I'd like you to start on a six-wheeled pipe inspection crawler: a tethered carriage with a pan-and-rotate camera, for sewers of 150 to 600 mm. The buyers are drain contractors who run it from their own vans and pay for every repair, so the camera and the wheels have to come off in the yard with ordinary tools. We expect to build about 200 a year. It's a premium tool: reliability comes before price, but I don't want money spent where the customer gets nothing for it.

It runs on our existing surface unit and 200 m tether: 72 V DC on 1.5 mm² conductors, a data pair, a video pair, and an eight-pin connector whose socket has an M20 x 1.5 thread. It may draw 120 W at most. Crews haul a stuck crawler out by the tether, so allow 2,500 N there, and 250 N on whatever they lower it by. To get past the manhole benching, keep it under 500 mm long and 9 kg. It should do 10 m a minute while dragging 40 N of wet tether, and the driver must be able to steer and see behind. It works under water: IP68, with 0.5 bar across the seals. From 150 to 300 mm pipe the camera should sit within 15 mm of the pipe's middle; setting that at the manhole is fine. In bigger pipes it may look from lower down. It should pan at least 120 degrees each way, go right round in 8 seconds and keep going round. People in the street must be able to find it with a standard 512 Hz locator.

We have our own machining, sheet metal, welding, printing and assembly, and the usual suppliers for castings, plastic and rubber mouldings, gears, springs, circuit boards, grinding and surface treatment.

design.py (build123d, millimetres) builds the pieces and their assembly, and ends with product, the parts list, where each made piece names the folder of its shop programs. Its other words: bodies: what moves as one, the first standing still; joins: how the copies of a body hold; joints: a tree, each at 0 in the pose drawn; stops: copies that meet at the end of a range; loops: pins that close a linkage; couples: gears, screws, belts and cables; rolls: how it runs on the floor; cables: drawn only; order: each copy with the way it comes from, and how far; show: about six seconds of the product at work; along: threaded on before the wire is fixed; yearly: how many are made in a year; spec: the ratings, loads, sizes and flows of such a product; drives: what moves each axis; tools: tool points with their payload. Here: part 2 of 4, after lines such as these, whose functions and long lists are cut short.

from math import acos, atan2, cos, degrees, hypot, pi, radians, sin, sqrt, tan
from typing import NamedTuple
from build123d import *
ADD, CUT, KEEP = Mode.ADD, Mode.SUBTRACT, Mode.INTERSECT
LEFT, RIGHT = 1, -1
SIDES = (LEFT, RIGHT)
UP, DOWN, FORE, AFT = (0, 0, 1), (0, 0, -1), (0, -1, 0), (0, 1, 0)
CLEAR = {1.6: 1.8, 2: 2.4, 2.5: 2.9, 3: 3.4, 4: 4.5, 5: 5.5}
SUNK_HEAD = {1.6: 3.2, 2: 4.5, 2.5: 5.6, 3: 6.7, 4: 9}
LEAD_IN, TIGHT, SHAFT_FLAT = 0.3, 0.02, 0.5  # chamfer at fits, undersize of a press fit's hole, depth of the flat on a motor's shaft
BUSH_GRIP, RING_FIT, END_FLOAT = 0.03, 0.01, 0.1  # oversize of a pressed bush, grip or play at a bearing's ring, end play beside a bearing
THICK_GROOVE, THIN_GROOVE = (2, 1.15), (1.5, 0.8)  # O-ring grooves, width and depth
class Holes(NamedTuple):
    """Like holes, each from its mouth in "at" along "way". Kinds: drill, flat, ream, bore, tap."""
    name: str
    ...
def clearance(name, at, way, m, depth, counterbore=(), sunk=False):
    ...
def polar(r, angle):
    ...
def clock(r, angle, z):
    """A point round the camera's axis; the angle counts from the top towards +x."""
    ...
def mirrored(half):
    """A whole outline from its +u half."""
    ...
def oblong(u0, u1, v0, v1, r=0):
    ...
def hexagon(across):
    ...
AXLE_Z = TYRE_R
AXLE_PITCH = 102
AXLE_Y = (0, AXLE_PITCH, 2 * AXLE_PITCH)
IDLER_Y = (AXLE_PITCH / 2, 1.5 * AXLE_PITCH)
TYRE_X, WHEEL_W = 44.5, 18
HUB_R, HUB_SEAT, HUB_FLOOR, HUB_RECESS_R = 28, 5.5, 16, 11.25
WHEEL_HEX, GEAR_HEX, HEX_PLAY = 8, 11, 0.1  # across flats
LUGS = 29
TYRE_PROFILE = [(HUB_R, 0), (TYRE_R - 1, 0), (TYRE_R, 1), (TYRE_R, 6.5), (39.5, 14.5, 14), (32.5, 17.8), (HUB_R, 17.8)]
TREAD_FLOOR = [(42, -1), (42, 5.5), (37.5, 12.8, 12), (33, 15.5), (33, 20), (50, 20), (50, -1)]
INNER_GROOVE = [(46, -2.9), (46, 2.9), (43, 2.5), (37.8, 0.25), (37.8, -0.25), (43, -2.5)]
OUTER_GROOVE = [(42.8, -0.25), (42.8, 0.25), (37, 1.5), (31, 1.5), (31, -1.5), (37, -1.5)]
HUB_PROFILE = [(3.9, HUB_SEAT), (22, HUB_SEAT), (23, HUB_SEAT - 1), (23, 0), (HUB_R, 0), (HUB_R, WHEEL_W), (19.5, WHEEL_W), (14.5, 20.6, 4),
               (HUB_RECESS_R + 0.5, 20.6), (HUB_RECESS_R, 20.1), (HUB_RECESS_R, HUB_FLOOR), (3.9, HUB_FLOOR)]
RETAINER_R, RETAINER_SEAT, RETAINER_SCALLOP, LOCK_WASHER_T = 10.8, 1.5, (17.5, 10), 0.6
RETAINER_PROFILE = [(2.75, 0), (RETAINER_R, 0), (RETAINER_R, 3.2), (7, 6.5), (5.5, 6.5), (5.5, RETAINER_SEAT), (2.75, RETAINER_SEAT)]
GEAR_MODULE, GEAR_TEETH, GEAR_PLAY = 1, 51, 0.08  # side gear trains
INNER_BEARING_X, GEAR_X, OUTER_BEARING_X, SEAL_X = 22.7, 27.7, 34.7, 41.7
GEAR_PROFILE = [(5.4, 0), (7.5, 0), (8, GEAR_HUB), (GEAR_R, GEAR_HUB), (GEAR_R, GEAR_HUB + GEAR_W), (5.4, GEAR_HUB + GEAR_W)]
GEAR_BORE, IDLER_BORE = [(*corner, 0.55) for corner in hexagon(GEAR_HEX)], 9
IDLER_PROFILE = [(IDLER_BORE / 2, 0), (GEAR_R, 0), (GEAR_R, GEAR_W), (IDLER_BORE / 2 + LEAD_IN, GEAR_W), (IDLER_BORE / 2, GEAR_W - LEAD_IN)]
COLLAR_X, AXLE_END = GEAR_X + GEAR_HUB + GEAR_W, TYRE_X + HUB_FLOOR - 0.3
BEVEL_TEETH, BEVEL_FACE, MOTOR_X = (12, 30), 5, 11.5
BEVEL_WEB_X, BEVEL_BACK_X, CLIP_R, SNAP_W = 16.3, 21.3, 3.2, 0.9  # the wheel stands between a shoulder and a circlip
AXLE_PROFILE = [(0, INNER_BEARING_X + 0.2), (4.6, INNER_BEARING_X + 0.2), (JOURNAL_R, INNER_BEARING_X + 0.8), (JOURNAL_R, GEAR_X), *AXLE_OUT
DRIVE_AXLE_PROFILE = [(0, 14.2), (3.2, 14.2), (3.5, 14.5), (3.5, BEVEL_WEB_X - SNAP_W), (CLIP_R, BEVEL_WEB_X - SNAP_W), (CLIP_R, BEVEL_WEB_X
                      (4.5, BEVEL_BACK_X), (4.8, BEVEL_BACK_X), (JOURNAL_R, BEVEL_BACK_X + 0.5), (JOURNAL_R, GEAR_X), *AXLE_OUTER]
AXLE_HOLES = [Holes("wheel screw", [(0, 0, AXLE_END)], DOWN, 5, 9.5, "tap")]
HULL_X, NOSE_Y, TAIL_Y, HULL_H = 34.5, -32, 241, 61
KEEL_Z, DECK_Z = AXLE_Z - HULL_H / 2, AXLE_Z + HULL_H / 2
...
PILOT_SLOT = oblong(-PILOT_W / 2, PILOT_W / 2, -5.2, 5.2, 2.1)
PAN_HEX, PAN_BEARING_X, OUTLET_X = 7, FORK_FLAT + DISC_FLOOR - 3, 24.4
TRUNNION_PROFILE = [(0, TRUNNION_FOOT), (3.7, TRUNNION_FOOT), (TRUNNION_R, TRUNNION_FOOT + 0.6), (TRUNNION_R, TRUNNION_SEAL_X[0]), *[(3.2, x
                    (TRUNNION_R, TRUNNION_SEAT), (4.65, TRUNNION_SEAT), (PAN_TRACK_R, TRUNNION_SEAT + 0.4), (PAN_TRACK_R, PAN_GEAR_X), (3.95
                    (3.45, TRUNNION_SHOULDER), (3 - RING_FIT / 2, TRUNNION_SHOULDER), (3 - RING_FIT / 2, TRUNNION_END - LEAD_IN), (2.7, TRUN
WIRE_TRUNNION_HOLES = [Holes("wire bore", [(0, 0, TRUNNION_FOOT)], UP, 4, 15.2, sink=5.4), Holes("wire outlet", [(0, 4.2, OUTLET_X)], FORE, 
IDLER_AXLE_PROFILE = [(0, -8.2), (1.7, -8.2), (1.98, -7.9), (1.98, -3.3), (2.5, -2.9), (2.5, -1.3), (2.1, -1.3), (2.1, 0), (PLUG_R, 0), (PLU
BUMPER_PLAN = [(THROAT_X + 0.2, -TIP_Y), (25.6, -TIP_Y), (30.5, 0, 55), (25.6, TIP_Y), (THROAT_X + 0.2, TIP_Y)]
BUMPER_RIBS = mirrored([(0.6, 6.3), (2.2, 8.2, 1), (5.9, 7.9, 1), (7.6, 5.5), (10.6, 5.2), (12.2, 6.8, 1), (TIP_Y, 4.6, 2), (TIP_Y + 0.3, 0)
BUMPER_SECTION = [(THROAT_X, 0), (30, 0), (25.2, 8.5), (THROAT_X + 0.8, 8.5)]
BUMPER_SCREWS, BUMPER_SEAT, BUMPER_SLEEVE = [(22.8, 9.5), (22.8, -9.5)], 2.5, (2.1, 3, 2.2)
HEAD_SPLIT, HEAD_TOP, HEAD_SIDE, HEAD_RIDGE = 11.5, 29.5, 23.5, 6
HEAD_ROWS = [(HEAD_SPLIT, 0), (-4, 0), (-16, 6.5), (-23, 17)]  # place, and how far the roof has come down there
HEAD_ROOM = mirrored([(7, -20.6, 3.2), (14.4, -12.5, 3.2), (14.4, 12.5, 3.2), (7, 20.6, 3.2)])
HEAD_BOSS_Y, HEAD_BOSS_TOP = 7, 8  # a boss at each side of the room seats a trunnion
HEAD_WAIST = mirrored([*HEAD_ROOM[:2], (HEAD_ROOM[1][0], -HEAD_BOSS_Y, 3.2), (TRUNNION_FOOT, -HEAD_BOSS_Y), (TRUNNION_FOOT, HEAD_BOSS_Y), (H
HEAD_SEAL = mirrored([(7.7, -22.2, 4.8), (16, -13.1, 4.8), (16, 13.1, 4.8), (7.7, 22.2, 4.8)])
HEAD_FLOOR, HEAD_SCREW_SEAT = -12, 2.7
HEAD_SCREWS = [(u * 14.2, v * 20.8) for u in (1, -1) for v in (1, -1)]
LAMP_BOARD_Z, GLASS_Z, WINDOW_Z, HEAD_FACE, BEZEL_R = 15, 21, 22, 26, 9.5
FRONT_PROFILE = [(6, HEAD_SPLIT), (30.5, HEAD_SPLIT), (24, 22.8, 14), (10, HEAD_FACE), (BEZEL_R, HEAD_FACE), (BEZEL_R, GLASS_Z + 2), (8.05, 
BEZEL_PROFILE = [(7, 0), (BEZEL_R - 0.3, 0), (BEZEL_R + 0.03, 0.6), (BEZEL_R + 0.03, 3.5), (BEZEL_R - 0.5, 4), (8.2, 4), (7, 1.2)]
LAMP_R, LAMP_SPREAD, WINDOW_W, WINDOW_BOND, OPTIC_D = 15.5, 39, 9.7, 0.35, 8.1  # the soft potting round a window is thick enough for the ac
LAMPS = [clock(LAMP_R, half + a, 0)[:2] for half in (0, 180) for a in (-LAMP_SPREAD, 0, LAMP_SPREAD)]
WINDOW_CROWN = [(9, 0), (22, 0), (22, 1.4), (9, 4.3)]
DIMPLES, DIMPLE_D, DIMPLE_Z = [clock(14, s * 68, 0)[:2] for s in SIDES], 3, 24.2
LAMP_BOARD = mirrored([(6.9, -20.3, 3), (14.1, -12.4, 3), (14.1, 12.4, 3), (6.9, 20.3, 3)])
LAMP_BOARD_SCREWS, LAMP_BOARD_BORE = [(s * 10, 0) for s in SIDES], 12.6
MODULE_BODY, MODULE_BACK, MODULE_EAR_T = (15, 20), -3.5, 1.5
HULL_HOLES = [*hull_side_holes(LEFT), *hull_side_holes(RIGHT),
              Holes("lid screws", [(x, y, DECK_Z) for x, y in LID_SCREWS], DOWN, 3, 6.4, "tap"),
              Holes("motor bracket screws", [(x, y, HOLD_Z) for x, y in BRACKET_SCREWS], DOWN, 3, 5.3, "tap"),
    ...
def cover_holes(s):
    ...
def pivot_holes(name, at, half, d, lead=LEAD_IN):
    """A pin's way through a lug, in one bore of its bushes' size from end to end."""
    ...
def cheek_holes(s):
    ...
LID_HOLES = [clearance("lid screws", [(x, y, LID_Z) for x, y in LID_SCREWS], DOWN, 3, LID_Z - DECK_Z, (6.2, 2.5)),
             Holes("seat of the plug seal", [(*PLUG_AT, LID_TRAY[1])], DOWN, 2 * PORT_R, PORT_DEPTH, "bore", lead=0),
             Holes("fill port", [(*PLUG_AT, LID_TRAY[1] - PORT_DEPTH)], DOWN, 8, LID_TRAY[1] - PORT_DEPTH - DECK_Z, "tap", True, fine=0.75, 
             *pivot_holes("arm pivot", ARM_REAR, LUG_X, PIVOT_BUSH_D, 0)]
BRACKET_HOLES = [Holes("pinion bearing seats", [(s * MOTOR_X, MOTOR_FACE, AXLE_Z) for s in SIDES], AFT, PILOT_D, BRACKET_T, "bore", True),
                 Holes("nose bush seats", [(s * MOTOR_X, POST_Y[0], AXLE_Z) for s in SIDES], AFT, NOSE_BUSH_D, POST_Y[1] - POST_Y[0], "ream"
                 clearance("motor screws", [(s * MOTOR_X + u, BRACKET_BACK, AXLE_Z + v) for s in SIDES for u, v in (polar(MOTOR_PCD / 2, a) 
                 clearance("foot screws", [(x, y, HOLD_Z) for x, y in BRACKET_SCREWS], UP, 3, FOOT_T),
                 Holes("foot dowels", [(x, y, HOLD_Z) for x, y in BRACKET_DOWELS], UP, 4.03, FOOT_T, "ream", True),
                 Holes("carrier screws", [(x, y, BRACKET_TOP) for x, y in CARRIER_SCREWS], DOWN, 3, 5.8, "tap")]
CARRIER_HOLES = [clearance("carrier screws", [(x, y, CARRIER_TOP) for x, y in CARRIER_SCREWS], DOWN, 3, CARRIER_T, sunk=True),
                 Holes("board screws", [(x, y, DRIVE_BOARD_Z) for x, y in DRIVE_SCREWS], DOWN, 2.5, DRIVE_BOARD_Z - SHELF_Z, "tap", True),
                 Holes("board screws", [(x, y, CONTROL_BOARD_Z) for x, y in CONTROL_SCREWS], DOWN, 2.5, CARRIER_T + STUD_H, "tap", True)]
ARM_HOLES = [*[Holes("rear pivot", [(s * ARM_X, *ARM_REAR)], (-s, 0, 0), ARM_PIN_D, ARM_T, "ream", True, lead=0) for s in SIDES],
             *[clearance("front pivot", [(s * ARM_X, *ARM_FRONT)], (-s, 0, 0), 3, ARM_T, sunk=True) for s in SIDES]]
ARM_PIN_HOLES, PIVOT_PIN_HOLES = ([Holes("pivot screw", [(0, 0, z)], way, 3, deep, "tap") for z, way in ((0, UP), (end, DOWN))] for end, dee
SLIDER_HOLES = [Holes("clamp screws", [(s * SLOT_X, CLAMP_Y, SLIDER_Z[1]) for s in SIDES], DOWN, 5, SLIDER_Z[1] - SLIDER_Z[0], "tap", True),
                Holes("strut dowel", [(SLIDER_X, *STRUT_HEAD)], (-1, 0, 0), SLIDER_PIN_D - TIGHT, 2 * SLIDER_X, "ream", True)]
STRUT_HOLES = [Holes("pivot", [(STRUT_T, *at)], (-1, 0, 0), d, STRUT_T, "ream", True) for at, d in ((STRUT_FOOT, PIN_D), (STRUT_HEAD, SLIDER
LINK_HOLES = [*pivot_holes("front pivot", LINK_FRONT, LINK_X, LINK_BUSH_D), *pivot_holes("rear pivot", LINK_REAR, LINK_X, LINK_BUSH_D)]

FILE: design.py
CLEVIS_HOLES = [Holes("link dowel", [(CLEVIS_X, *LINK_REAR)], (-1, 0, 0), PIN_D - TIGHT, 2 * CLEVIS_X, "ream", True),
                Holes("stop dowel", [(CLEVIS_X, *STOP_AT)], (-1, 0, 0), STOP_D - TIGHT, 2 * CLEVIS_X, "ream", True),
                clearance("clevis screws", [(x, y, WELL_Z + CLEVIS_T) for x, y in CLEVIS_SCREWS], DOWN, 4, CLEVIS_T)]
BLOCK_HOLES = [Holes("wiring shaft", [(0, SHAFT_Y, BLOCK_TOP)], DOWN, SHAFT_D, 48, "flat"),
               Holes("cap screws", [(x, y, BLOCK_TOP) for x, y in CAP_SCREWS], DOWN, 4, 7.2, "tap"),
               Holes("socket seat", [(0, BLOCK_FACE, CAMERA_Z)], AFT, 2 * SOCKET_TAIL_R, 7.3, "bore"),
               Holes("wire passage", [(0, BLOCK_FACE, CAMERA_Z)], AFT, 12, 14, "flat"),
               Holes("socket screws", [(u, BLOCK_FACE, CAMERA_Z + v) for u, v in SOCKET_SCREWS], AFT, 3, 6.2, "tap"),
               Holes("foot screws", [(x, FOOT_Y[1], z) for x, z in FOOT_SCREWS], AFT, 4, 10.5, "tap"),
               Holes("lead gland", [(0, BLOCK_BACK, CAMERA_Z)], FORE, 8, 4.5, "tap", True),
               *pivot_holes("arm pivot", ARM_FRONT, LUG_X, ARM_BUSH_D)]
FOOT_HOLES = [clearance("foot screws", [(x, FOOT_Y[0], z) for x, z in FOOT_SCREWS], AFT, 4, FOOT_Y[1] - FOOT_Y[0], (7.6, FOOT_SEAT - FOOT_Y[0])),
              Holes("link dowel", [(LUG_X, *LINK_FRONT)], (-1, 0, 0), PIN_D - TIGHT, 2 * LUG_X, "ream", True)]
CAP_HOLES = [clearance("cap screws", [(x, y, BLOCK_TOP + CAP_T) for x, y in CAP_SCREWS], DOWN, 4, CAP_T, sunk=True)]
SOCKET_HOLES = [clearance("socket screws", [(u, v, SOCKET_T) for u, v in SOCKET_SCREWS], DOWN, 3, SOCKET_T, (6.4, 3.2)),
                Holes("key pin", [(0, KEY_R, SOCKET_T)], DOWN, 3 - TIGHT, KEY_SUNK, "ream"), Holes("keyway", [(0, RECEPTACLE_R, -END_FLOAT)], DOWN, KEYWAY_D, KEYWAY_L, "flat")]
RING_HOLES = [*[Holes("lock screw", [clock(25, a, LOCK_Z)], clock(-1, a, 0), 4, 25.5 - NECK_R, "tap", True) for a in (0, 180)],
              Holes("grub screw", [clock(27, GRUB_ANGLE, GRUB_Z)], clock(-1, GRUB_ANGLE, 0), 2, 27 - NECK_FLANGE_R, "tap", True)]
NECK_HOLES = [clearance("neck screws", [(u, v, NECK_FLANGE_Z) for u, v in NECK_SCREWS], UP, 2.5, BASE_Z - NECK_FLANGE_Z, sunk=True),
              Holes("key hole", [(0, KEY_R, SOCKET_T)], UP, 3.1, KEY_PROUD + 0.5, sink=3.9), Holes("keyway", [(0, INSERT_R, 0)], UP, KEYWAY_D, KEYWAY_L, "flat"),
              Holes("valve seat", [(*VALVE_AT, SOCKET_T)], UP, VALVE_D - TIGHT, VALVE_L + 0.3, "ream", sink=VALVE_D + 2 * LEAD_IN), Holes("air way", [(*VALVE_AT, SLIP_RING_Z[1])], DOWN, 2, 7, through=True),
              Holes("slip ring screws", [(u, v, SLIP_RING_Z[1]) for u, v in SLIP_RING_SCREWS], DOWN, 2, 4.7, "tap")]
BASE_HOLES = [Holes("neck screws", [(u, v, BASE_Z) for u, v in NECK_SCREWS], UP, 2.5, 5.8, "tap"),
              *[Holes("barrel screw", [clock(BASE_R, a, BARREL_SCREW_Z)], clock(-1, a, 0), 2.5, 5.6, "tap") for a in BARREL_SCREWS]]
BARREL_HOLES = [clearance("barrel screw", [clock(BARREL_SEAT_R + 4, a, BARREL_SCREW_Z)], clock(-1, a, 0), 2.5, BARREL_SEAT_R + 4.2 - BASE_R, (5.2, 4)) for a in BARREL_SCREWS]
SPINDLE_HOLES = [clearance("fork screws", [(u, v, PILOT_Z) for u, v in SPINDLE_SCREWS], DOWN, 2.5, PILOT_Z - FLANGE_Z[0]),
                 Holes("plate screws", [(u, v, PILOT_Z) for u, v in PLATE_SCREWS], DOWN, 2.5, PILOT_Z - FLANGE_Z[0], "tap", True),
                 Holes("plate dowels", [(u, v, FLANGE_Z[1]) for u, v in PLATE_DOWELS], DOWN, PLATE_DOWEL_D + 0.02, FLANGE_Z[1] - FLANGE_Z[0], "ream", True, lead=0),
                 Holes("board screws", [(-u, v, FLANGE_Z[1]) for u, v in CAMERA_BOARD_SCREWS], DOWN, 2, FLANGE_Z[1] - FLANGE_Z[0], "tap", True)]
PLATE_HOLES = [clearance("plate screws", [(u, v, PLATE_Z) for u, v in PLATE_SCREWS], UP, 2.5, FLANGE_Z[0] - PLATE_Z, (5.3, 2.5)),
               clearance("motor screws", [(s * 4.5, ROTATE_MOTOR_Y, PLATE_Z) for s in SIDES], UP, 1.6, PLATE_T, sunk=True),
               Holes("motor pilot", [(0, ROTATE_MOTOR_Y, ROTATE_MOTOR_Z)], DOWN, 4.05, PLATE_T, "ream", True, lead=0),
               Holes("dowels", [(u, v, FLANGE_Z[0]) for u, v in PLATE_DOWELS], DOWN, PLATE_DOWEL_D - TIGHT, 3, "ream", lead=0.2)]
PAN_GEAR_HOLES = [Holes("stop pin", [(STOP_PIN_R, 0, FINE_GEARS["pan"][1])], DOWN, STOP_PIN_D - TIGHT, FINE_GEARS["pan"][1], "ream", True, lead=0)]
FORK_HOLES = [Holes("spindle screws", [(u, v, PILOT_Z) for u, v in SPINDLE_SCREWS], UP, 2.5, 5, "tap"),
              Holes("wire way", [(*PAN_WIRE_AT, PILOT_Z)], UP, 3.5, 30.5),
              Holes("corner reliefs", [(u, v, PILOT_Z) for u, v, _ in PAN_MOTOR_BED], UP, 2.2, PAN_MOTOR_FLOOR - PILOT_Z, "flat"),
              Holes("bumper screws", [(s * u, v, FORK_TIP) for s in SIDES for u, v in BUMPER_SCREWS], DOWN, 2, 4.5, "tap"),
              Holes("home magnet", [(-ARM_WALL, MAGNET_AT[1], PAN_Z + MAGNET_AT[0])], (1, 0, 0), MAGNET_SIZE[0] + 0.1, MAGNET_SIZE[1], "flat"),
              Holes("idler axle", [(-FORK_FLAT, 0, PAN_IDLER_Z)], (1, 0, 0), 5, FORK_FLAT - GEAR_SLOT_X[1], "tap", True, (7.4, 0.8), fine=0.5),
              Holes("sealed cover screw", [(-FORK_FLAT, 0, PAN_Z - DISC_SCREW_R)], (1, 0, 0), 2, FORK_FLAT - GEAR_SLOT_X[1], "tap", True, (4.4, 0.8)),
              *[h for s in SIDES for h in (Holes("gear pocket", [(s * FORK_FLAT, 0, PAN_Z)], (-s, 0, 0), 2 * POCKET_R, FORK_FLAT - ARM_WALL, "bore"),
                                           Holes("trunnion bore", [(s * ARM_WALL, 0, PAN_Z)], (-s, 0, 0), 10, ARM_WALL - THROAT_X, "ream", True),
                                           Holes("cover screws", [(s * FORK_FLAT, 0, PAN_Z + k * DISC_SCREW_R) for k in ((1, -1) if s == LEFT else (1,))], (-s, 0, 0), 2, 4, "tap"))]]
DISC_HOLES = [clearance("cover screws", [(k * DISC_SCREW_R, 0, 4) for k in (1, -1)], DOWN, 2, 4, (4.3, 4 - DISC_SEAT + 0.8))]
BUMPER_HOLES = [Holes("bumper screws", [(u, v, 9) for u, v in BUMPER_SCREWS], DOWN, BUMPER_SLEEVE[1], 9, through=True, counterbore=(4, 9 - BUMPER_SEAT))]
HEAD_HOLES = [clearance("front screws", [(u, v, -23) for u, v in HEAD_SCREWS], UP, 2, 23 + HEAD_SPLIT, (4.2, 23 + HEAD_SCREW_SEAT)),
              Holes("trunnion seats", [(TRUNNION_SEAT, 0, 0)], (-1, 0, 0), TRUNNION_D, 2 * TRUNNION_SEAT, "ream", True),
              Holes("far lead-in", [(-TRUNNION_SEAT, 0, 0)], (1, 0, 0), TRUNNION_D, 1, "ream", True)]
FRONT_HOLES = [Holes("body screws", [(u, v, HEAD_SPLIT) for u, v in HEAD_SCREWS], UP, 2, 3.9, "tap"),
               Holes("lamp board screws", [(u, v, LAMP_BOARD_Z) for u, v in LAMP_BOARD_SCREWS], UP, 2, 4.1, "tap"),
               Holes("dimples", [(u, v, HEAD_FACE) for u, v in DIMPLES], DOWN, DIMPLE_D, HEAD_FACE - DIMPLE_Z, "flat"),
               Holes("optic seats", [(u, v, WINDOW_Z) for u, v in LAMPS], DOWN, OPTIC_D, WINDOW_Z - LAMP_BOARD_Z, "flat")]


# ---------------------------------------------------------------- sketches and features that many pieces share
def path(points):
    """The (start, middle or None, end) of each line and arc of a closed outline; a third number rounds its corner."""
    ends = []
    for before, here, after in zip(points[-1:] + points[:-1], points, points[1:] + points[:1]):
        corner, r = Vector(*here[:2]), here[2] if len(here) > 2 else 0
        a, b = (Vector(*before[:2]) - corner).normalized(), (Vector(*after[:2]) - corner).normalized()
        half = acos(max(-1, min(1, a.dot(b)))) / 2
        ends.append((corner + a * (r / tan(half)), corner + (a + b).normalized() * (r / sin(half) - r), corner + b * (r / tan(half))) if r else (corner, None, corner))
    out = []
    for this, following in zip(ends, ends[1:] + ends[:1]):
        out += [this] * (this[1] is not None) + [(this[2], None, following[0])]
    return out


def wire(steps):
    return Wire([Edge.make_line(a, b) if m is None else Edge.make_three_point_arc(a, m, b) for a, m, b in steps])


def outline(points):
    return Face(wire(path(points)))


def disc(r, u=0, v=0):
    return Face(Wire([Edge.make_circle(r, Plane((u, v, 0)))]))


def d_section(d):
    return disc(d / 2) & outline(oblong(-d, d, -d, d / 2 - SHAFT_FLAT))


def slab(sketch, axis, a, b, mode=ADD):
    """Extrudes a sketch or outline from a to b along x (drawn in y, z), y (in x, z) or z (in x, y)."""
    face = outline(sketch) if isinstance(sketch, list) else sketch
    plane = {"x": Plane.YZ.offset(min(a, b)), "y": Plane.XZ.offset(-max(a, b)), "z": Plane.XY.offset(min(a, b))}[axis]
    return extrude(plane * face, abs(b - a), dir=plane.z_dir, mode=mode)


def turned(profile, mode=ADD, at=Location()):
    """Revolves an (r, z) outline about z."""
    return revolve(at * (Plane.XZ * outline(profile)), Axis(at.position, Plane(at).z_dir), mode=mode)


def on(point, way, x_dir=None):
    return Location(Plane(origin=point, z_dir=way, x_dir=x_dir))


def drill(*groups):
    """Cuts holes with their counterbores, countersinks, lead-ins and drill points."""
    for h in groups:
        r, (first, deep) = h.d / 2, h.pilot
        if h.counterbore:
            mouth = [(h.counterbore[0] / 2, 0), (h.counterbore[0] / 2, h.counterbore[1]), (r, h.counterbore[1])]
        else:
            rim = h.sink / 2 - r if h.sink else h.lead * (h.kind in ("ream", "bore"))
            mouth = [(r + rim, 0), (r, rim)] if rim else [(r, 0)]
        if h.through or h.kind in ("flat", "bore"):
            end = [(r, h.depth), (0, h.depth)]
        else:
            end = [(r, h.depth), *[(first / 2, h.depth), (first / 2, deep)] * (first < h.d), (0, deep + first / 2 * tan(radians(20)))]
        tool = Solid.revolve(Plane.XZ * outline([(0, 0), *mouth, *end]), 360, Axis.Z)
        add([on(p, h.way) * tool for p in h.at], mode=CUT)


def flats(section, a, b, reach=30):
    """Leaves only this section of a round piece between a and b."""
    slab(Face(disc(reach).outer_wire(), [outline(section).outer_wire()]), "z", a, b, CUT)


def band(line, width):
    """The strip along a closed line: an O-ring's groove."""
    return Face(line.offset_2d(width / 2), [line.offset_2d(-width / 2)])


def train_line(r):
    """The line at r round the five gears of a side, rounded at each cusp between them."""
    step, centres = AXLE_PITCH / 2, [k * AXLE_PITCH / 2 for k in range(5)]
    u, v = (c * r / hypot(step / 2, CUSP_Z) for c in (step / 2, CUSP_Z))
    dip = CUSP_Z - hypot(step / 2, CUSP_Z) + r
    top = []
    for y in centres[:-1]:
        top += [((y - u, v), (y, r), (y + u, v))] * (y > 0) + [((y + u, v), (y + step / 2, dip), (y + step - u, v))]
    half = [*top, ((centres[-1] - u, v), (centres[-1] + r, 0), (centres[-1] - u, -v))]
    whole = [*half, *[[(centres[-1] - p, -q) for p, q in arc] for arc in half]]
    return wire([[Vector(p, q + AXLE_Z) for p, q in arc] for arc in whole])


def tooth_angle(module, teeth, r, play, shift=0):
    """Half the angle that an involute tooth of 20 degrees fills at radius r, in degrees."""
    pitch_r, slope = module * teeth / 2, radians(20)
    roll = acos(min(1, pitch_r * cos(slope) / r))
    return degrees((module * (pi / 2 + 2 * shift * tan(slope)) - play) / (2 * pitch_r) + tan(slope) - slope - tan(roll) + roll)

def gear_outline(module, teeth, play):
    """A spur gear with a tooth on +x."""
    tip, root = module * (teeth + 2) / 2, module * (teeth - 2.5) / 2
    start = max(root, module * teeth / 2 * cos(radians(20)))
    radii = (start, 0.6 * start + 0.4 * tip, tip)
    steps = []
    for k in range(teeth):
        at = lambda r, side, n=k: Vector(*polar(r, 360 * n / teeth + side * tooth_angle(module, teeth, r, play)))
        flank = lambda side: [at(r, side) for r in radii]
        steps += [(at(root, -1), None, at(start, -1))] * (start > root) + [flank(-1), (at(tip, -1), None, at(tip, 1)), flank(1)[::-1]]
        steps += [(at(start, 1), None, at(root, 1))] * (start > root) + [(at(root, 1), None, at(root, -1, k + 1))]
    return Face(wire(steps))


def meshed(phase, teeth, other, line):
    """How far the other gear is turned, when it meshes along that line with one that is turned by phase."""
    return line + 180 + 180 / other + (line - phase) * teeth / other


def screw_slot(top):
    slab(oblong(-10, 10, -PLUG_SLOT[0] / 2, PLUG_SLOT[0] / 2), "z", top - PLUG_SLOT[1], top, CUT)


def arc_slot(r, spread, width):
    """A slot with round ends along a circle, so many degrees to each side of the top."""
    ends = [Vector(*clock(r, a, 0)) for a in (-spread, spread)]
    rim = lambda radius: [Vector(*clock(radius, a, 0)) for a in (-spread, 0, spread)]
    outer, inner = rim(r + width / 2), rim(r - width / 2)
    tips = [end + Vector(*clock(width / 2, s * (spread + 90), 0)) for end, s in zip(ends, (-1, 1))]
    return Face(wire([outer, (outer[2], tips[1], inner[2]), inner[::-1], (inner[0], tips[0], outer[0])]))


def kidney(width):
    """The outline of a cluster of three lamps."""
    return arc_slot(LAMP_R, LAMP_SPREAD, width)


def stop_groove():
    """The way of the pan gear's pin, which meets its ends at the limits of the pan."""
    return Rot(0, 0, -90) * arc_slot(STOP_PIN_R, PAN_RANGE - degrees((STOP_GROOVE[0] - STOP_PIN_D) / 2 / STOP_PIN_R), STOP_GROOVE[0])


# ---------------------------------------------------------------- made pieces: hull
def make_hull():
    with BuildPart() as hull:
        slab(oblong(-HULL_X, HULL_X, NOSE_Y, TAIL_Y), "z", KEEL_Z, DECK_Z)
        slab(WELL, "z", WELL_Z, DECK_Z, CUT)
        slab(WELL_HEAD, "z", WELL_HEAD_Z, DECK_Z, CUT)
        slab(HOLD, "z", HOLD_Z, DECK_Z, CUT)
        slab(BRICK_BED, "z", BRICK_FLOOR, HOLD_Z, CUT)
        for s in SIDES:
            slab(Face(train_line(TRAIN_R)), "x", s * TRAIN_X, s * HULL_X, CUT)
        with Locations(Pos(0, NOSE_Y, KEEL_Z) * Rot(45, 0, 0) * Pos(0, CHIN_DEPTH - CHIN_R, 0)):
            Cylinder(CHIN_R, 40, mode=CUT)
        drill(*HULL_HOLES)
    return hull.part


def side_cover(s):
    with BuildPart() as cover:
        slab(COVER_OUTLINE, "x", s * HULL_X, s * COVER_X)
        chamfer(cover.faces().sort_by(Axis.X)[-1 if s == LEFT else 0].edges(), COVER_EDGE)
        for y in AXLE_Y:  # seal bosses under the hubs
            slab(disc(BOSS_R, y, AXLE_Z), "x", s * COVER_X, s * BOSS_X)
        slab(band(train_line(TRAIN_SEAL_R), THICK_GROOVE[0]), "x", s * HULL_X, s * (HULL_X + THICK_GROOVE[1]), CUT)
        for y, z in EARS:  # beds for the loop bracket's ears
            slab(oblong(y - EAR_R - 0.2, y + EAR_R + 0.2, z - EAR_R - 0.2, DECK_Z + 6, EAR_R + 0.1), "x", s * HULL_X, s * (HULL_X + LOOP_T), CUT)
        drill(*cover_holes(s))
    return cover.part


def make_left_cover():
    return side_cover(LEFT)


def make_right_cover():
    return side_cover(RIGHT)


def make_lid():
    with BuildPart() as lid:
        slab(LID_OUTLINE, "z", DECK_Z, LID_Z)
        chamfer(lid.edges().group_by(Axis.Z)[-1].filter_by(Axis.Y), LID_EDGE)
        slab(oblong(-LID_TRAY[0], LID_TRAY[0], HUMP_Y[1], TAIL_Y), "z", LID_TRAY[1], LID_Z, CUT)
        hump = slab(mirrored([(ARM_X, LEDGE_Z), (ARM_X, HUMP_Z - HUMP_EDGE), (ARM_X - HUMP_EDGE, HUMP_Z)]), "y", HUMP_Y[0], HUMP_Y[3], Mode.PRIVATE)
        slope = slab([(HUMP_Y[0], LEDGE_Z), (HUMP_Y[3], LEDGE_Z), (HUMP_Y[3], HUMP_Z - HUMP_Y[3] + HUMP_Y[2]), (HUMP_Y[2], HUMP_Z), (HUMP_Y[0], HUMP_Z)], "x", -ARM_X, ARM_X, Mode.PRIVATE)
        add(hump & slope)
        slab(LID_GAP, "z", DECK_Z, HUMP_Z, CUT)
        slab(LID_LEDGE, "z", LEDGE_Z, HUMP_Z, CUT)
        slab(band(wire(path(LID_SEAL)), THICK_GROOVE[0]), "z", DECK_Z, DECK_Z + THICK_GROOVE[1], CUT)
        slab(LID_POCKET, "z", DECK_Z, LID_POCKET_Z, CUT)
        drill(*LID_HOLES)
        turned(PORT_MOUTH, CUT, Pos(*PLUG_AT, LID_TRAY[1]))
    return lid.part


def make_fill_plug():
    with BuildPart() as plug:
        turned(PLUG_PROFILE)
        screw_slot(PLUG_PROFILE[-1][1])
    return plug.part


def cheek(s):
    with BuildPart() as guide:
        slab(CHEEK_PROFILE, "x", s * CHEEK_X[0], s * CHEEK_X[1])
        rim = guide.faces().sort_by(Axis.X)[-1 if s == LEFT else 0].edges()
        chamfer(rim.filter_by(lambda e: e.center().Z > 28 and (e.center().Y < NOSE_Y - 1 or e.center().Z > 90)), CHEEK_EDGE)
        drill(*cheek_holes(s))
    return guide.part


def make_left_cheek():
    return cheek(LEFT)


def make_right_cheek():
    return cheek(RIGHT)


def make_motor_bracket():
    with BuildPart() as bracket:
        slab(BRACKET_WALL, "y", MOTOR_FACE, BRACKET_BACK)
        slab(oblong(-FOOT_X, FOOT_X, BRACKET_BACK, FOOT_END), "z", HOLD_Z, FOOT_TOP)
        for s in SIDES:
            slab(oblong(s * POST_X, s * FOOT_X, *POST_Y), "z", FOOT_TOP, POST_TOP)
        drill(*BRACKET_HOLES)
    return bracket.part


def make_board_carrier():  # it leads the drive board's heat to the motor bracket and the keel
    with BuildPart() as carrier:
        slab(CARRIER_PROFILE, "x", -CARRIER_X, CARRIER_X)
        slab(oblong(-CARRIER_X, CARRIER_X, *RELIEF_Y), "z", RELIEF_Z, DRIVE_BOARD_Z, CUT)
        slab(CARRIER_CHANNEL, "z", RELIEF_Z, DRIVE_BOARD_Z, CUT)
        with BuildSketch(Plane.XY.offset(CARRIER_TOP)):
            with Locations(*CONTROL_SCREWS):
                Circle(2.9)
        extrude(amount=STUD_H)
        drill(*CARRIER_HOLES)
    return carrier.part


# ---------------------------------------------------------------- made pieces: drive and wheels
def axle(profile):  # z counts outward from the middle of the hull
    with BuildPart() as shaft:
        turned(profile)
        flats(hexagon(GEAR_HEX - HEX_PLAY), GEAR_X, COLLAR_X)
        flats(hexagon(WHEEL_HEX - HEX_PLAY), TYRE_X + HUB_SEAT, AXLE_END)
        if profile is DRIVE_AXLE_PROFILE:
            flats(hexagon(WHEEL_HEX - HEX_PLAY), BEVEL_WEB_X, BEVEL_BACK_X)
        drill(*AXLE_HOLES)
    return shaft.part


def make_axle():
    return axle(AXLE_PROFILE)


def make_drive_axle():
    return axle(DRIVE_AXLE_PROFILE)


def make_axle_gear():
    with BuildPart() as gear:
        turned(GEAR_PROFILE)
        slab(gear_outline(GEAR_MODULE, GEAR_TEETH, GEAR_PLAY), "z", -1, 7, KEEP)
        slab(GEAR_BORE, "z", -1, 7, CUT)
    return gear.part


def make_idler_gear():
    with BuildPart() as gear:
        turned(IDLER_PROFILE)
        slab(gear_outline(GEAR_MODULE, GEAR_TEETH, GEAR_PLAY), "z", -1, 7, KEEP)
    return gear.part


def make_hub():
    with BuildPart() as hub:
        turned(HUB_PROFILE)
        slab(hexagon(WHEEL_HEX), "z", 0, WHEEL_W, CUT)
    return hub.part


def make_tyre():
    with BuildPart() as tyre:
        turned(TYRE_PROFILE)
        tread = turned(TREAD_FLOOR, Mode.PRIVATE)
        for groove, shift, start in ((INNER_GROOVE, 0.5, -0.5), (OUTER_GROOVE, 0, 8)):
            one = slab(groove, "z", start, WHEEL_W + 1, Mode.PRIVATE).rotate(Axis.Z, 180) & tread
            add([Rot(0, 0, (k + shift) * 360 / LUGS) * one.solids()[0] for k in range(LUGS)], mode=CUT)
    return tyre.part


def make_wheel_retainer():
    with BuildPart() as retainer:
        turned(RETAINER_PROFILE)
        with BuildSketch():
            with PolarLocations(RETAINER_SCALLOP[0], 3):
                Circle(RETAINER_SCALLOP[1])
        extrude(amount=7, mode=CUT)
    return retainer.part


# ---------------------------------------------------------------- made pieces: lift and loop
def make_upper_arm():
    with BuildPart() as arm:
        inner, under = ARM_X - ARM_T, ARM_TOP - ARM_T
        slab([(ARM_X, ARM_BEND_Z - 1), (ARM_X, ARM_TOP, 2 * ARM_T), (-ARM_X, ARM_TOP, 2 * ARM_T), (-ARM_X, ARM_BEND_Z - 1),
              (-inner, ARM_BEND_Z - 1), (-inner, under, ARM_T), (inner, under, ARM_T), (inner, ARM_BEND_Z - 1)], "y", *ARM_WEB)
        for s in SIDES:
            slab(ARM_FLANGE, "x", s * inner, s * ARM_X)
        with BuildSketch(Plane.XY.offset(under)):
            with Locations(*[(s * SLOT_X, sum(SLOT_Y) / 2) for s in SIDES]):
                SlotCenterToCenter(SLOT_Y[1] - SLOT_Y[0], SLOT_W, rotation=90)
        extrude(amount=ARM_T, mode=CUT)
        drill(*ARM_HOLES)
    return arm.part


def make_clamp_plate():
    with BuildPart() as plate:
        slab(CLAMP_PLATE, "z", 0, CLAMP_T)
        for s in SIDES:
            slab(disc(CLAMP_BORE / 2, s * SLOT_X, CLAMP_Y), "z", 0, CLAMP_T, CUT)
    return plate.part


def make_slider():
    with BuildPart() as slider:
        slab(SLIDER_PROFILE, "x", -SLIDER_X, SLIDER_X)
        drill(*SLIDER_HOLES)
    return slider.part


def make_slider_roller():
    with BuildPart() as roller:
        turned(ROLLER_PROFILE)
    return roller.part


def make_roller_rail():
    with BuildPart() as rail:
        slab(RAIL, "z", 0, ARM_T)
    return rail.part


def make_strut():
    with BuildPart() as strut:
        slab(STRUT_PROFILE, "x", 0, STRUT_T)
        for hole in STRUT_HOLES:
            slab(disc(hole.d / 2, *hole.at[0][1:]), "x", 0, STRUT_T, CUT)
    return strut.part


def make_strut_pin():
    with BuildPart() as pin:
        turned(STRUT_PIN_PROFILE)
    return pin.part


def make_arm_pin():
    with BuildPart() as pin:
        turned(ARM_PIN_PROFILE)
        drill(*ARM_PIN_HOLES)
    return pin.part


def make_pivot_pin():
    with BuildPart() as pin:
        turned(PIVOT_PIN_PROFILE)
        drill(*PIVOT_PIN_HOLES)
    return pin.part


def make_lower_link():
    with BuildPart() as link:
        slab(LINK_PROFILE, "x", -LINK_X, LINK_X)
        drill(*LINK_HOLES)
    return link.part


def make_link_clevis():  # its upper dowel is the lift's stop
    with BuildPart() as clevis:
        slab(CLEVIS_PROFILE, "x", -CLEVIS_X, CLEVIS_X)
        slab(oblong(-LINK_X - 0.15, LINK_X + 0.15, *CLEVIS_Y), "z", WELL_Z + CLEVIS_T, DECK_Z, CUT)
        drill(*CLEVIS_HOLES)
    return clevis.part


def make_camera_block():
    with BuildPart() as block:
        slab(BLOCK_PROFILE, "x", -LUG_X, LUG_X)
        chamfer(block.edges().filter_by(lambda e: abs(e.center().X) > LUG_X - 0.1 and e.center().Y < -30 and FOOT_Z[1] + 1 < e.center().Z < BLOCK_TOP - 0.1), BLOCK_EDGE)
        for s, start in zip(SIDES, (-90, 180)):
            centre = s * (LUG_X - BROW_R), BROW_Y + BROW_R, 0
            revolve(Pos(centre) * Rot(0, 0, start) * (Plane.XZ * outline(BROW_CORNER)), Axis(centre, UP), 90, mode=CUT)
        slab(oblong(-LINK_X - 0.3, LINK_X + 0.3, WELL_Z, FOOT_Z[1]), "y", FOOT_Y[1], BLOCK_BACK, CUT)
        drill(*BLOCK_HOLES)
    return block.part


def make_block_foot():
    with BuildPart() as foot:
        slab(FOOT_PROFILE, "x", -LUG_X, LUG_X)
        slab(oblong(-LINK_X - 0.15, LINK_X + 0.15, FOOT_SLOT_Y, FOOT_Y[1]), "z", *FOOT_Z, CUT)
        drill(*FOOT_HOLES)
    return foot.part


def make_block_cap():
    with BuildPart() as cap:
        with BuildSketch(Plane.XY.offset(BLOCK_TOP)):
            with Locations((0, CAP_Y)):
                RectangleRounded(*CAP_SIZE, 4)
        extrude(amount=CAP_T)
        chamfer(cap.edges().group_by(Axis.Z)[-1], CAP_EDGE)
        slab(band(disc(CAP_SEAL_R, 0, SHAFT_Y).outer_wire(), THICK_GROOVE[0]), "z", BLOCK_TOP, BLOCK_TOP + THICK_GROOVE[1], CUT)
        drill(*CAP_HOLES)
    return cap.part


def make_loop_bracket():
    with BuildPart() as bracket:
        slab(LOOP_BRACKET_PROFILE, "x", 0, LOOP_T)
        for d, at in ((5.2, LOOP_AT), (4.2, FRONT_EAR), (CLEAR[4], REAR_EAR)):
            slab(disc(d / 2, *at), "x", 0, LOOP_T, CUT)
    return bracket.part


# ---------------------------------------------------------------- made pieces: camera
def make_camera_socket():
    with BuildPart() as socket:
        turned(SOCKET_PROFILE)
        drill(*SOCKET_HOLES)
    return socket.part

def make_coupling_ring():
    with BuildPart() as ring:
        turned(RING_PROFILE)
        for a in SCALLOPS:
            turned([(0, 0), (SCALLOP_R, 0), (SCALLOP_R, SCALLOP_Z + SCALLOP_R, SCALLOP_R - 0.01), (0, SCALLOP_Z + SCALLOP_R)], CUT, Pos(clock(SCALLOP_AXIS, a, 0)) * Rot(0, 0, 90 - a))
        drill(*RING_HOLES)
    return ring.part


def make_camera_neck():
    with BuildPart() as neck:
        turned(NECK_PROFILE)
        slab(band(disc(NECK_SEAL_R).outer_wire(), THIN_GROOVE[0]), "z", BASE_Z - THIN_GROOVE[1], BASE_Z, CUT)
        drill(*NECK_HOLES)
    return neck.part


def make_camera_base():
    with BuildPart() as base:
        turned(BASE_PROFILE)
        drill(*BASE_HOLES)
    return base.part


def make_bearing_spacer():
    with BuildPart() as spacer:
        turned(SPACER_PROFILE)
    return spacer.part


def make_barrel():
    with BuildPart() as barrel:
        turned(BARREL_PROFILE)
        with BuildSketch():
            with Locations(*[Rot(0, 0, -a) * Pos(0, FLUTE_FLOOR + FLUTE_R) for a in FLUTES]):
                SlotCenterToCenter(FLUTE_W, 2 * FLUTE_R)
        extrude(amount=BARREL_END, mode=CUT)
        drill(*BARREL_HOLES)
    return barrel.part


def make_spindle():  # its flange holds the pan motor in the fork
    with BuildPart() as spindle:
        turned(SPINDLE_PROFILE)
        slab(oblong(-FORK_R, FORK_R, -RIM_GAP, RIM_GAP), "z", FLANGE_Z[1], PILOT_Z, CUT)
        for notch in (MOTOR_NOTCH, LEAD_NOTCH):
            slab(notch, "z", FLANGE_Z[0], PILOT_Z, CUT)
        drill(*SPINDLE_HOLES)
    return spindle.part


def make_motor_plate():  # a stirrup behind the spindle's flange, for the rotate motor
    with BuildPart() as plate:
        slab(PLATE_OUTLINE, "z", PLATE_Z, FLANGE_Z[0])
        slab(oblong(-PLATE_GAP, PLATE_GAP, -FORK_R, 0), "z", ROTATE_MOTOR_Z, FLANGE_Z[0], CUT)
        drill(*PLATE_HOLES)
    return plate.part


def fine_gear(kind):
    teeth, width, bore = FINE_GEARS[kind]
    with BuildPart() as gear:
        slab(gear_outline(FINE_MODULE, teeth, FINE_PLAY), "z", 0, width)
        if kind == "idler":
            slab(disc(IDLER_HUB[0]), "z", -IDLER_HUB[1], 0)
        slab({"pan": hexagon(PAN_HEX), "pinion": d_section(bore)}.get(kind) or disc(bore / 2), "z", -IDLER_HUB[1], width, CUT)
        if kind == "pan":
            drill(*PAN_GEAR_HOLES)
    return gear.part


def make_motor_pinion():
    return fine_gear("pinion")


def make_rotate_gear():
    return fine_gear("rotate")


def make_pan_idler():
    return fine_gear("idler")


def make_pan_gear():
    return fine_gear("pan")


def scoop_section():
    """Half the room in which the head swings: a ball between two flats, with round corners."""
    turn = degrees(acos((THROAT_X - SCOOP_FILLET) / (SCOOP_R - SCOOP_FILLET)))
    corner = [Vector(*polar(SCOOP_R - SCOOP_FILLET, turn)) + Vector(*polar(SCOOP_FILLET, a)) for a in (0, turn / 2, turn)]
    other, foot = [Vector(-p.X, p.Y) for p in corner[::-1]], Vector(THROAT_X, 0)
    return Face(wire([(foot, None, corner[0]), corner, (corner[2], Vector(0, SCOOP_R), other[0]), other, (other[2], None, -foot), (-foot, None, foot)]))


def make_fork():
    with BuildPart() as fork:
        turned(FORK_PROFILE)
        slab(oblong(-THROAT_X, THROAT_X, THROAT_Z - THROAT_X, FORK_TIP + 30, THROAT_X - 0.01), "y", -FORK_R - 1, FORK_R + 1, CUT)
        revolve(Pos(0, 0, PAN_Z) * scoop_section(), Axis((0, 0, PAN_Z), (1, 0, 0)), mode=CUT)
        for s in SIDES:
            turned([(0, 0), (THROAT_X - 0.5, 0), (THROAT_X + 5.5, 6), (0, 6)], CUT, on((0, s * (RIM_BEVEL_Y - 0.5), THROAT_Z), (0, s, 0), UP))
            slab([(s * y, z) for y, z in TIP_BEVEL], "x", -FORK_R, FORK_R, CUT)
            slab(oblong(-RECESS_R, RECESS_R, RECESS_Z - RECESS_R, FORK_TIP + 30, RECESS_R - 0.01), "x", s * FORK_FLAT, s * (FORK_R + 1), CUT)
        slab(GEAR_SLOT, "z", FORK_BACK, GEAR_SLOT_END, CUT)
        slab(PAN_MOTOR_BED, "z", FORK_BACK, PAN_MOTOR_FLOOR, CUT)
        slab(SHAFT_WAY, "z", FORK_BACK, SHAFT_WAY_Z, CUT)
        slab(MOTOR_POCKET, "z", FORK_BACK, MOTOR_POCKET_Z, CUT)
        for s in SIDES:  # O-ring grooves
            slab(disc(PAN_SEAL_R, 0, PAN_Z), "x", s * PAN_SEAL_X[0], s * PAN_SEAL_X[1], CUT)
        drill(*FORK_HOLES)
    return fork.part


def make_fork_cover():
    with BuildPart() as cover:
        turned(DISC_PROFILE)
        (y0, z0), (y1, z1) = DISC_FACET
        slab([(y0, -0.001), (y0, z0), (y1, z1), (DISC_R, z1), (DISC_R, -0.001)], "x", -DISC_R, DISC_R, CUT)
        slab(stop_groove(), "z", -4, STOP_GROOVE[1], CUT)
        drill(*DISC_HOLES)
    return cover.part


def trunnion():  # z counts outward from the middle of the head
    turned(TRUNNION_PROFILE)
    flats(oblong(-6, 6, -PILOT_W / 2 + 0.02, PILOT_W / 2 - 0.02), TRUNNION_SEAT, HEAD_X + END_FLOAT)


def make_drive_trunnion():  # the pan gear is pressed onto its hexagon
    with BuildPart() as stub:
        trunnion()
        flats(hexagon(PAN_HEX + TRUNNION_GRIP), PAN_GEAR_X, PAN_BEARING_X)
    return stub.part


def make_wire_trunnion():
    with BuildPart() as stub:
        trunnion()
        drill(*WIRE_TRUNNION_HOLES)
    return stub.part


def make_idler_axle():
    with BuildPart() as pin:
        turned(IDLER_AXLE_PROFILE)
        screw_slot(IDLER_AXLE_PROFILE[-1][1])
    return pin.part


def make_bumper():
    with BuildPart() as bumper:
        slab(BUMPER_PLAN, "z", 0, 9)
        slab(BUMPER_RIBS, "x", 0, FORK_R, KEEP)
        slab(BUMPER_SECTION, "y", -20, 20, KEEP)
        drill(*BUMPER_HOLES)
    return bumper.part


def head_section(drop=0):
    return mirrored([(HEAD_RIDGE, drop - HEAD_TOP), (HEAD_X, drop - HEAD_SIDE), (HEAD_X, HEAD_SIDE - drop), (HEAD_RIDGE, HEAD_TOP - drop)])


def make_head_body():
    with BuildPart() as body:
        loft([Pos(0, 0, z) * outline(head_section(drop)) for z, drop in HEAD_ROWS], ruled=True)
        slab(HEAD_ROOM, "z", HEAD_BOSS_TOP, HEAD_SPLIT, CUT)
        slab(HEAD_WAIST, "z", HEAD_FLOOR, HEAD_BOSS_TOP, CUT)
        slab(band(wire(path(HEAD_SEAL)), THIN_GROOVE[0]), "z", HEAD_SPLIT - THIN_GROOVE[1], HEAD_SPLIT, CUT)
        for s in SIDES:
            slab(PILOT_SLOT, "x", s * TRUNNION_SEAT, s * HEAD_X, CUT)
        drill(*HEAD_HOLES)
    return body.part


def make_head_front():
    with BuildPart() as front:
        turned(FRONT_PROFILE)
        slab(head_section(), "z", 0, HEAD_FACE + 1, KEEP)  # the body's facets run on into the dome
        slab(HEAD_ROOM, "z", HEAD_SPLIT, LAMP_BOARD_Z, CUT)
        for a in (0, 180):
            slab(Rot(0, 0, a) * kidney(WINDOW_W + 2 * WINDOW_BOND), "z", WINDOW_Z, HEAD_FACE + 1, CUT)
        drill(*FRONT_HOLES)
    return front.part


def make_bezel():
    with BuildPart() as bezel:
        turned(BEZEL_PROFILE)
    return bezel.part


def make_lamp_window():
    with BuildPart() as window:
        slab(kidney(WINDOW_W), "z", 0, 5)
        turned(WINDOW_CROWN, KEEP, Rot(0, 0, -90))
    return window.part


# ---------------------------------------------------------------- circuit boards
def board(sketch, holes, d, openings=()):
    with BuildPart() as card:
        slab(sketch, "z", 0, BOARD_T)
        for opening in (*openings, *[disc(d / 2, *at) for at in holes]):
            slab(opening, "z", 0, BOARD_T, CUT)
    return card.part


def card_outline(size):
    return oblong(-size[0] / 2, size[0] / 2, -size[1] / 2, size[1] / 2, 2)


def make_drive_board():
    return board(card_outline(DRIVE_BOARD), board_holes(DRIVE_BOARD), 2.7)


def make_control_board():
    return board(card_outline(CONTROL_BOARD), board_holes(CONTROL_BOARD), 2.7)


def make_power_board():
    return board(card_outline(POWER_BOARD), POWER_BOARD_HOLES, 2.7, [disc(d / 2, x, y) for x, y, d in BRICK_HOLES])


def make_camera_board():
    return board(disc(CAMERA_BOARD_R[1]), CAMERA_BOARD_SCREWS, 2.2, (disc(CAMERA_BOARD_R[0]), CAMERA_BOARD_GAP))


def make_lamp_board():
    return board(LAMP_BOARD, LAMP_BOARD_SCREWS, 2.2, (disc(LAMP_BOARD_BORE / 2),))


# ---------------------------------------------------------------- bought pieces
def screw(kind, m, length, torx=False):
    """A standard screw with its socket; the origin is where the head bears, or the top of a countersunk or set screw."""
    r, tip = m / 2, 0.12 * m
    shank = [(0, -length), (r - tip, -length), (r, tip - length)]
    cap_r, pan_r = {2: 1.9, 2.5: 2.25, 3: 2.75, 4: 3.5, 5: 4.25}.get(m), {2: 2, 3: 2.8}.get(m)
    head = {"cap": lambda: [(r, 0), (cap_r, 0), (cap_r, 0.9 * m), (cap_r - 0.09 * m, m), (0, m)],
            "button": lambda: [(r, 0), (0.95 * m, 0), (0.95 * m, 0.08 * m), (0.72 * m, 0.42 * m, 0.5 * m), (0.38 * m, 0.55 * m), (0, 0.55 * m)],
            "pan": lambda: [(r, 0), (pan_r, 0), (pan_r, 0.7 * m, 0.35 * m), (0.5 * m, 0.8 * m), (0, 0.8 * m)],
            "sunk": lambda: [(r, r - SUNK_HEAD[m] / 2), (SUNK_HEAD[m] / 2, 0), (0, 0)],
            "raised": lambda: [(r, r - SUNK_HEAD[m] / 2), (SUNK_HEAD[m] / 2, 0), (0.75 * m, 0.2 * m, 1.2 * m), (0.5 * m, 0.23 * m), (0, 0.23 * m)],
            "set": lambda: [(r, 0), (0, 0)]}[kind]()
    top = head[-1][1]
    with BuildPart() as part:
        turned(shank + head)
        if torx:
            slab([(*polar(0.3 * m if k % 2 else 0.56 * m, 30 * k), 0.2 * m if k % 2 else 0.07 * m) for k in range(12)], "z", top - 0.42 * m, top, CUT)
        elif kind == "pan":
            for a in (0, 90):
                slab(Rot(0, 0, a) * outline(oblong(-0.55 * m, 0.55 * m, -0.12 * m, 0.12 * m)), "z", top - 0.45 * m, top, CUT)
        else:
            slab(hexagon({"cap": 0.8, "set": 0.5}.get(kind, 0.62) * m), "z", top - (0.55 if kind in ("cap", "set") else 0.42) * m, top, CUT)
    return part.part


def round_piece(profile):
    with BuildPart() as part:
        turned(profile)
    return part.part


def sleeve(bore, outside, length, edge=0.0):
    r, rim = bore / 2, outside / 2
    return round_piece([(r, 0), (rim - edge, 0), (rim, edge), (rim, length - edge), (rim - edge, length), (r, length)] if edge else oblong(r, rim, 0, length))


def dowel(d, length):
    return sleeve(0, d, length, d / 10)


def bearing(bore, outside, width, land):
    """The inner and the outer ring; the shields stand back from both faces."""
    r, rim, edge, lip = bore / 2, outside / 2, 0.25, outside / 2 - (land - bore) / 2
    inner = [(r + edge, 0), (land / 2, 0), (land / 2, width), (r + edge, width), (r, width - edge), (r, edge)]
    half = [(land / 2 + 0.1, 0.3), (lip, 0.3), (lip, 0), (rim - edge, 0), (rim, edge)]
    return round_piece(inner), round_piece([*half, *[(u, width - v) for u, v in reversed(half)]])


def o_ring(bore, cord):
    with BuildPart() as ring:
        Torus((bore + cord) / 2, cord / 2)
    return ring.part


def cord_ring(line, cord):
    """An O-ring as it lies along its groove."""
    with BuildPart() as ring:
        sweep(Plane(line @ 0, z_dir=line % 0) * disc(cord / 2), line)
    return ring.part


def snap_ring(groove_r, rim_r, thickness):
    with BuildPart() as ring:
        turned(oblong(groove_r, rim_r, 0, thickness))
        slab(oblong(0, rim_r + 1, -groove_r / 5, groove_r / 5), "z", 0, thickness, CUT)
    return ring.part


def thin_nut(m, across, height):
    with BuildPart() as nut:
        slab(Rot(0, 0, 30) * outline(hexagon(across)), "z", 0, height)
        turned([(m / 2, 0), (across / 2, 0), (across / 2 + 1.5, 1.2), (across / 2 + 1.5, height - 1.2), (across / 2, height), (m / 2, height)], KEEP)
    return nut.part


def e_clip(groove, outside):
    with BuildPart() as clip:
        turned(oblong(groove / 2, outside / 2, 0, 0.7))
        slab([(0, -0.4 * groove), (0.4 * groove, -0.4 * groove), (outside, -0.55 * groove), (outside, 0.55 * groove), (0.4 * groove, 0.4 * groove), (0, 0.4 * groove)], "z", 0, 0.7, CUT)
    return clip.part


def bevel_teeth(teeth, mate, shift, phase):
    """Straight bevel teeth of module 1 round z, with the cone's apex at the origin."""
    cone, reach = atan2(teeth, mate), hypot(teeth, mate) / 2
    virtual = teeth / cos(cone)
    flank = [polar(virtual / 2 + shift + h, tooth_angle(1, virtual, virtual / 2 + shift + h, 0.14, shift)) for h in (-1.5, -0.7, -0.15, 0.4, 0.95)]
    heel = [Vector(reach * sin(cone) + (u - virtual / 2) * cos(cone), side * t, reach * cos(cone) - (u - virtual / 2) * sin(cone)) for side in (1, -1) for u, t in flank[::side]]
    tooth = Solid.make_loft([Wire.make_polygon([p * k for p in heel]) for k in (1, 1 - BEVEL_FACE / reach)], True)
    add([Rot(0, 0, (k + phase) * 360 / teeth) * tooth for k in range(teeth)])


def bevel_wheel():
    with BuildPart() as gear:
        web, back = BEVEL_WEB_X - MOTOR_X, BEVEL_BACK_X - MOTOR_X
        turned([(0, web), (9.25, web), (14.5, 7.5), (13.9, 9), (6.3, 9), (6.3, back), (0, back)])
        bevel_teeth(BEVEL_TEETH[1], BEVEL_TEETH[0], -0.35, 0)
        slab(hexagon(WHEEL_HEX), "z", 0, back, CUT)
    return gear.part


def bevel_pinion():
    with BuildPart() as gear:
        hub, nose, shoulder = (PINION_HUB_D + RING_FIT) / 2, NOSE_D / 2 - RING_FIT, AXLE_Y[2] - BRACKET_BACK
        end = shoulder + PINION_BEARING_W
        turned([(0, 5.5), (nose - LEAD_IN, 5.5), (nose, 5.8), (nose, 9.8, 0.25), (2.9, 9.8), (3.5, 10.4), (5.2, 15.4), (4.6, shoulder), (hub, shoulder), (hub, end - LEAD_IN), (hub - LEAD_IN, end), (0, end)])
        bevel_teeth(*BEVEL_TEETH, 0.35, 0.5)
        slab(disc(PILOT_D / 2 - 0.1), "z", 0, end, KEEP)  # topped, to pass through the bearing's seat
        slab(Rot(0, 0, 180) * d_section(4.04), "z", 11.6, end, CUT)
    return gear.part


def drive_motor():
    with BuildPart() as case:
        r = MOTOR_D / 2
        turned([(0, -MOTOR_L), (8, -MOTOR_L), (8, 8 - MOTOR_L), (r, 8 - MOTOR_L), (r, -34.3), (r - 0.3, -34), (r, -33.7), (r, 0), (PILOT_D / 2 - 0.02, 0), (PILOT_D / 2 - 0.02, PILOT_L),
                (6, PILOT_L), (6, PILOT_L - 0.5), (2.05, PILOT_L - 0.5), (2.05, -4), (0, -4)])
        drill(Holes("face screws", [(*polar(MOTOR_PCD / 2, a), 0) for a in MOTOR_SCREW_ANGLES], DOWN, 2, 5.2, "flat"))
    return case.part

def motor_shaft(d, root, flat, tip):
    with BuildPart() as shaft:
        slab(disc(d / 2), "z", root, flat)
        slab(d_section(d), "z", flat, tip)
    return shaft.part


def small_motor():
    with BuildPart() as case:
        (w, h), (gearhead, _, encoder) = (v / 2 for v in SMALL_MOTOR), SMALL_MOTOR_STAGES
        slab(oblong(-w, w, -h, h, 0.5), "z", -gearhead, 0)
        slab(disc(w) & outline(oblong(-w - 1, w + 1, -h, h)), "z", encoder - SMALL_MOTOR_L, -gearhead)
        slab(oblong(-w, w, -h, h, 1.5), "z", -SMALL_MOTOR_L, encoder - SMALL_MOTOR_L)
        slab(disc(2), "z", 0, 0.7)
        drill(Holes("output", [(0, 0, 0.7)], DOWN, 3.1, 3.7, "flat"), Holes("face screws", [(s * 4.5, 0, 0) for s in SIDES], DOWN, 1.6, 2.8, "flat"))
    return case.part


def gland():
    with BuildPart() as part:
        turned([(2.5, -4), (4, -4), (4, 0), (5, 0), (5, 4), (5.5, 4), (5.5, 13, 2.5), (2.5, 13)])
        slab(hexagon(11), "z", 0, 3)
        slab(disc(2.5), "z", 0, 3, CUT)
    return part.part


def tether_socket():
    with BuildPart() as part:
        turned([(0, -11), (10, -11), (10, 0), (13, 0), (13, 4), (12, 4), (12, 21), (11, 22), (8.5, 22), (8.5, 9), (0, 9)])
        with BuildSketch(Plane.XY.offset(9)):
            with PolarLocations(5, 8):
                Circle(0.8)
        extrude(amount=8)
    return part.part


def fill_valve():
    with BuildPart() as part:
        slab(hexagon(10), "z", 0, 3)
        slab(disc(4), "z", -3.2, 0)
        drill(Holes("valve mouth", [(0, 0, -3.2)], UP, 3, 2.5, "flat"))
    return part.part


def brick(width, length, height):
    with BuildPart() as part:
        slab(oblong(-width / 2, width / 2, -length / 2, length / 2, 1.5), "z", 0, height)
    return part.part


def converter():
    """Its pins stand on z = 0, and its baseplate looks down."""
    with BuildPart() as part:
        add(Pos(0, 0, -BRICK[2]) * brick(*BRICK))
        for x, y, d in BRICK_PINS:
            slab(disc(d / 2, x, y), "z", 0, BRICK_PIN_L)
    return part.part


def sonde_stud():
    with BuildPart() as part:
        turned([(0, -SONDE_STUD), (3.5, -SONDE_STUD), (4, 0.5 - SONDE_STUD), (4, 0), (SONDE_D / 2, 0), (SONDE_D / 2, SONDE_FLANGE), (0, SONDE_FLANGE)])
        flats(oblong(-5, 5, -SONDE_D, SONDE_D), 1, SONDE_FLANGE)
    return part.part


def connector_insert(r, length):
    """Its contacts' face is at z = 0, and its lug on +y."""
    with BuildPart() as part:
        turned([(0, 0), (r - 0.03, 0), (r - 0.03, length - LEAD_IN), (r - LEAD_IN, length), (0, length)])
        slab(disc(KEYWAY_D / 2 - 0.03, 0, r), "z", 0.1, KEYWAY_L - 0.1)
    return part.part


def slip_ring_stator():
    with BuildPart() as part:
        (back, flange, front), r = SLIP_RING_Z, SLIP_RING_D / 2 - 0.04
        turned([(0, back), (r - 0.4, back), (r, back + 0.4), (r, front - 0.4), (r - 0.4, front), (0, front)])
        slab(oblong(-11, 11, -3, 3, 2.99), "z", flange, flange + SLIP_FLANGE_T)
        slab(disc(ROTOR_D / 2 + 0.1), "z", ROTOR_Z[0] - 0.1, front, CUT)
        drill(clearance("ears", [(u, v, flange) for u, v in SLIP_RING_SCREWS], UP, 2, SLIP_FLANGE_T))
    return part.part


def window_seal():
    with BuildPart() as bead:
        slab(kidney(WINDOW_W + 2 * WINDOW_BOND), "z", 0, 1)
        slab(kidney(WINDOW_W), "z", 0, 1, CUT)
    return bead.part


def camera_module():
    with BuildPart() as part:
        (w, h), seat = (v / 2 for v in MODULE_BODY), LAMP_BOARD_Z - BOARD_T
        slab(oblong(-w, w, -h, h, 1.5), "z", MODULE_BACK, seat - MODULE_EAR_T)
        slab(oblong(-12.5, 12.5, -2.5, 2.5, 2.49), "z", seat - MODULE_EAR_T, seat)
        turned([(0, 0), (5.97, 0), (5.97, GLASS_Z - 1.3), (5.67, GLASS_Z - 1), (4.5, GLASS_Z - 1), (3, GLASS_Z - 2), (0, GLASS_Z - 1.4)])
        drill(Holes("ears", [(u, v, seat) for u, v in LAMP_BOARD_SCREWS], DOWN, 2.2, MODULE_EAR_T, through=True))
    return part.part


FORK_HALF, ROPE_X = 5.3, LOOP_X - 0.3


def terminal():
    with BuildPart() as part:
        turned([(0, -6), (6.2, -6), (6.2, 8), (4.2, 10), (4.2, TERMINAL_H - 0.6), (3.6, TERMINAL_H), (ROPE_D / 2, TERMINAL_H), (ROPE_D / 2, 15), (0, 15)])
        slab(mirrored([(5.2, -5.2, 5.19), (5.2, 2), (6.3, 7), (6.3, TERMINAL_H)]), "x", -FORK_HALF, FORK_HALF, KEEP)
        for z in (13, 21):  # swaged bands
            flats(hexagon(7.5), z, z + 6.5)
        slab(oblong(-7, 7, -6, 6.8), "x", -1.8, 1.8, CUT)
        slab(disc(2.55), "x", -7, 7, CUT)
    return part.part


def rope():
    """Six strands laid round an arch, from one terminal to the other; z counts from the pins."""
    spring, top = 55, LOOP_TOP - LOOP_AT[1]
    arch = [(ROPE_X * cos(radians(a)), spring + (top - spring) * sin(radians(a))) for a in range(0, 90, 15)]
    half = [(ROPE_X, 15), (ROPE_X, 23), (ROPE_X, TERMINAL_H), (ROPE_X, 43), *arch]
    points = [(x, -LOOP_BOW * (max(0, z - 43) / (top - 43)) ** 1.5, z) for x, z in (*half, (0, top), *[(-x, z) for x, z in reversed(half)])]
    line = Edge.make_spline([Vector(p) for p in points], [Vector(UP), Vector(DOWN)])
    lay = wire([[Vector(*polar(r, 60 * k + a)) for r, a in ((1.8, -30), (ROPE_D / 2 - 0.02, 0), (1.8, 30))] for k in range(6)])
    count = round(line.length / ROPE_LAY * 18)
    frames = [on(line @ (k / count), line % (k / count), Vector(AFT).cross(line % (k / count))) * Rot(0, 0, 20 * k) for k in range(count + 1)]
    return Solid.make_loft([frame * lay for frame in frames])


# ---------------------------------------------------------------- where things stand
AXLES = [(s, y) for s in SIDES for y in AXLE_Y]
IDLERS = [(s, y) for s in SIDES for y in IDLER_Y]
CAMERA = Pos(0, BLOCK_FACE, CAMERA_Z) * Rot(90, 0, 0)
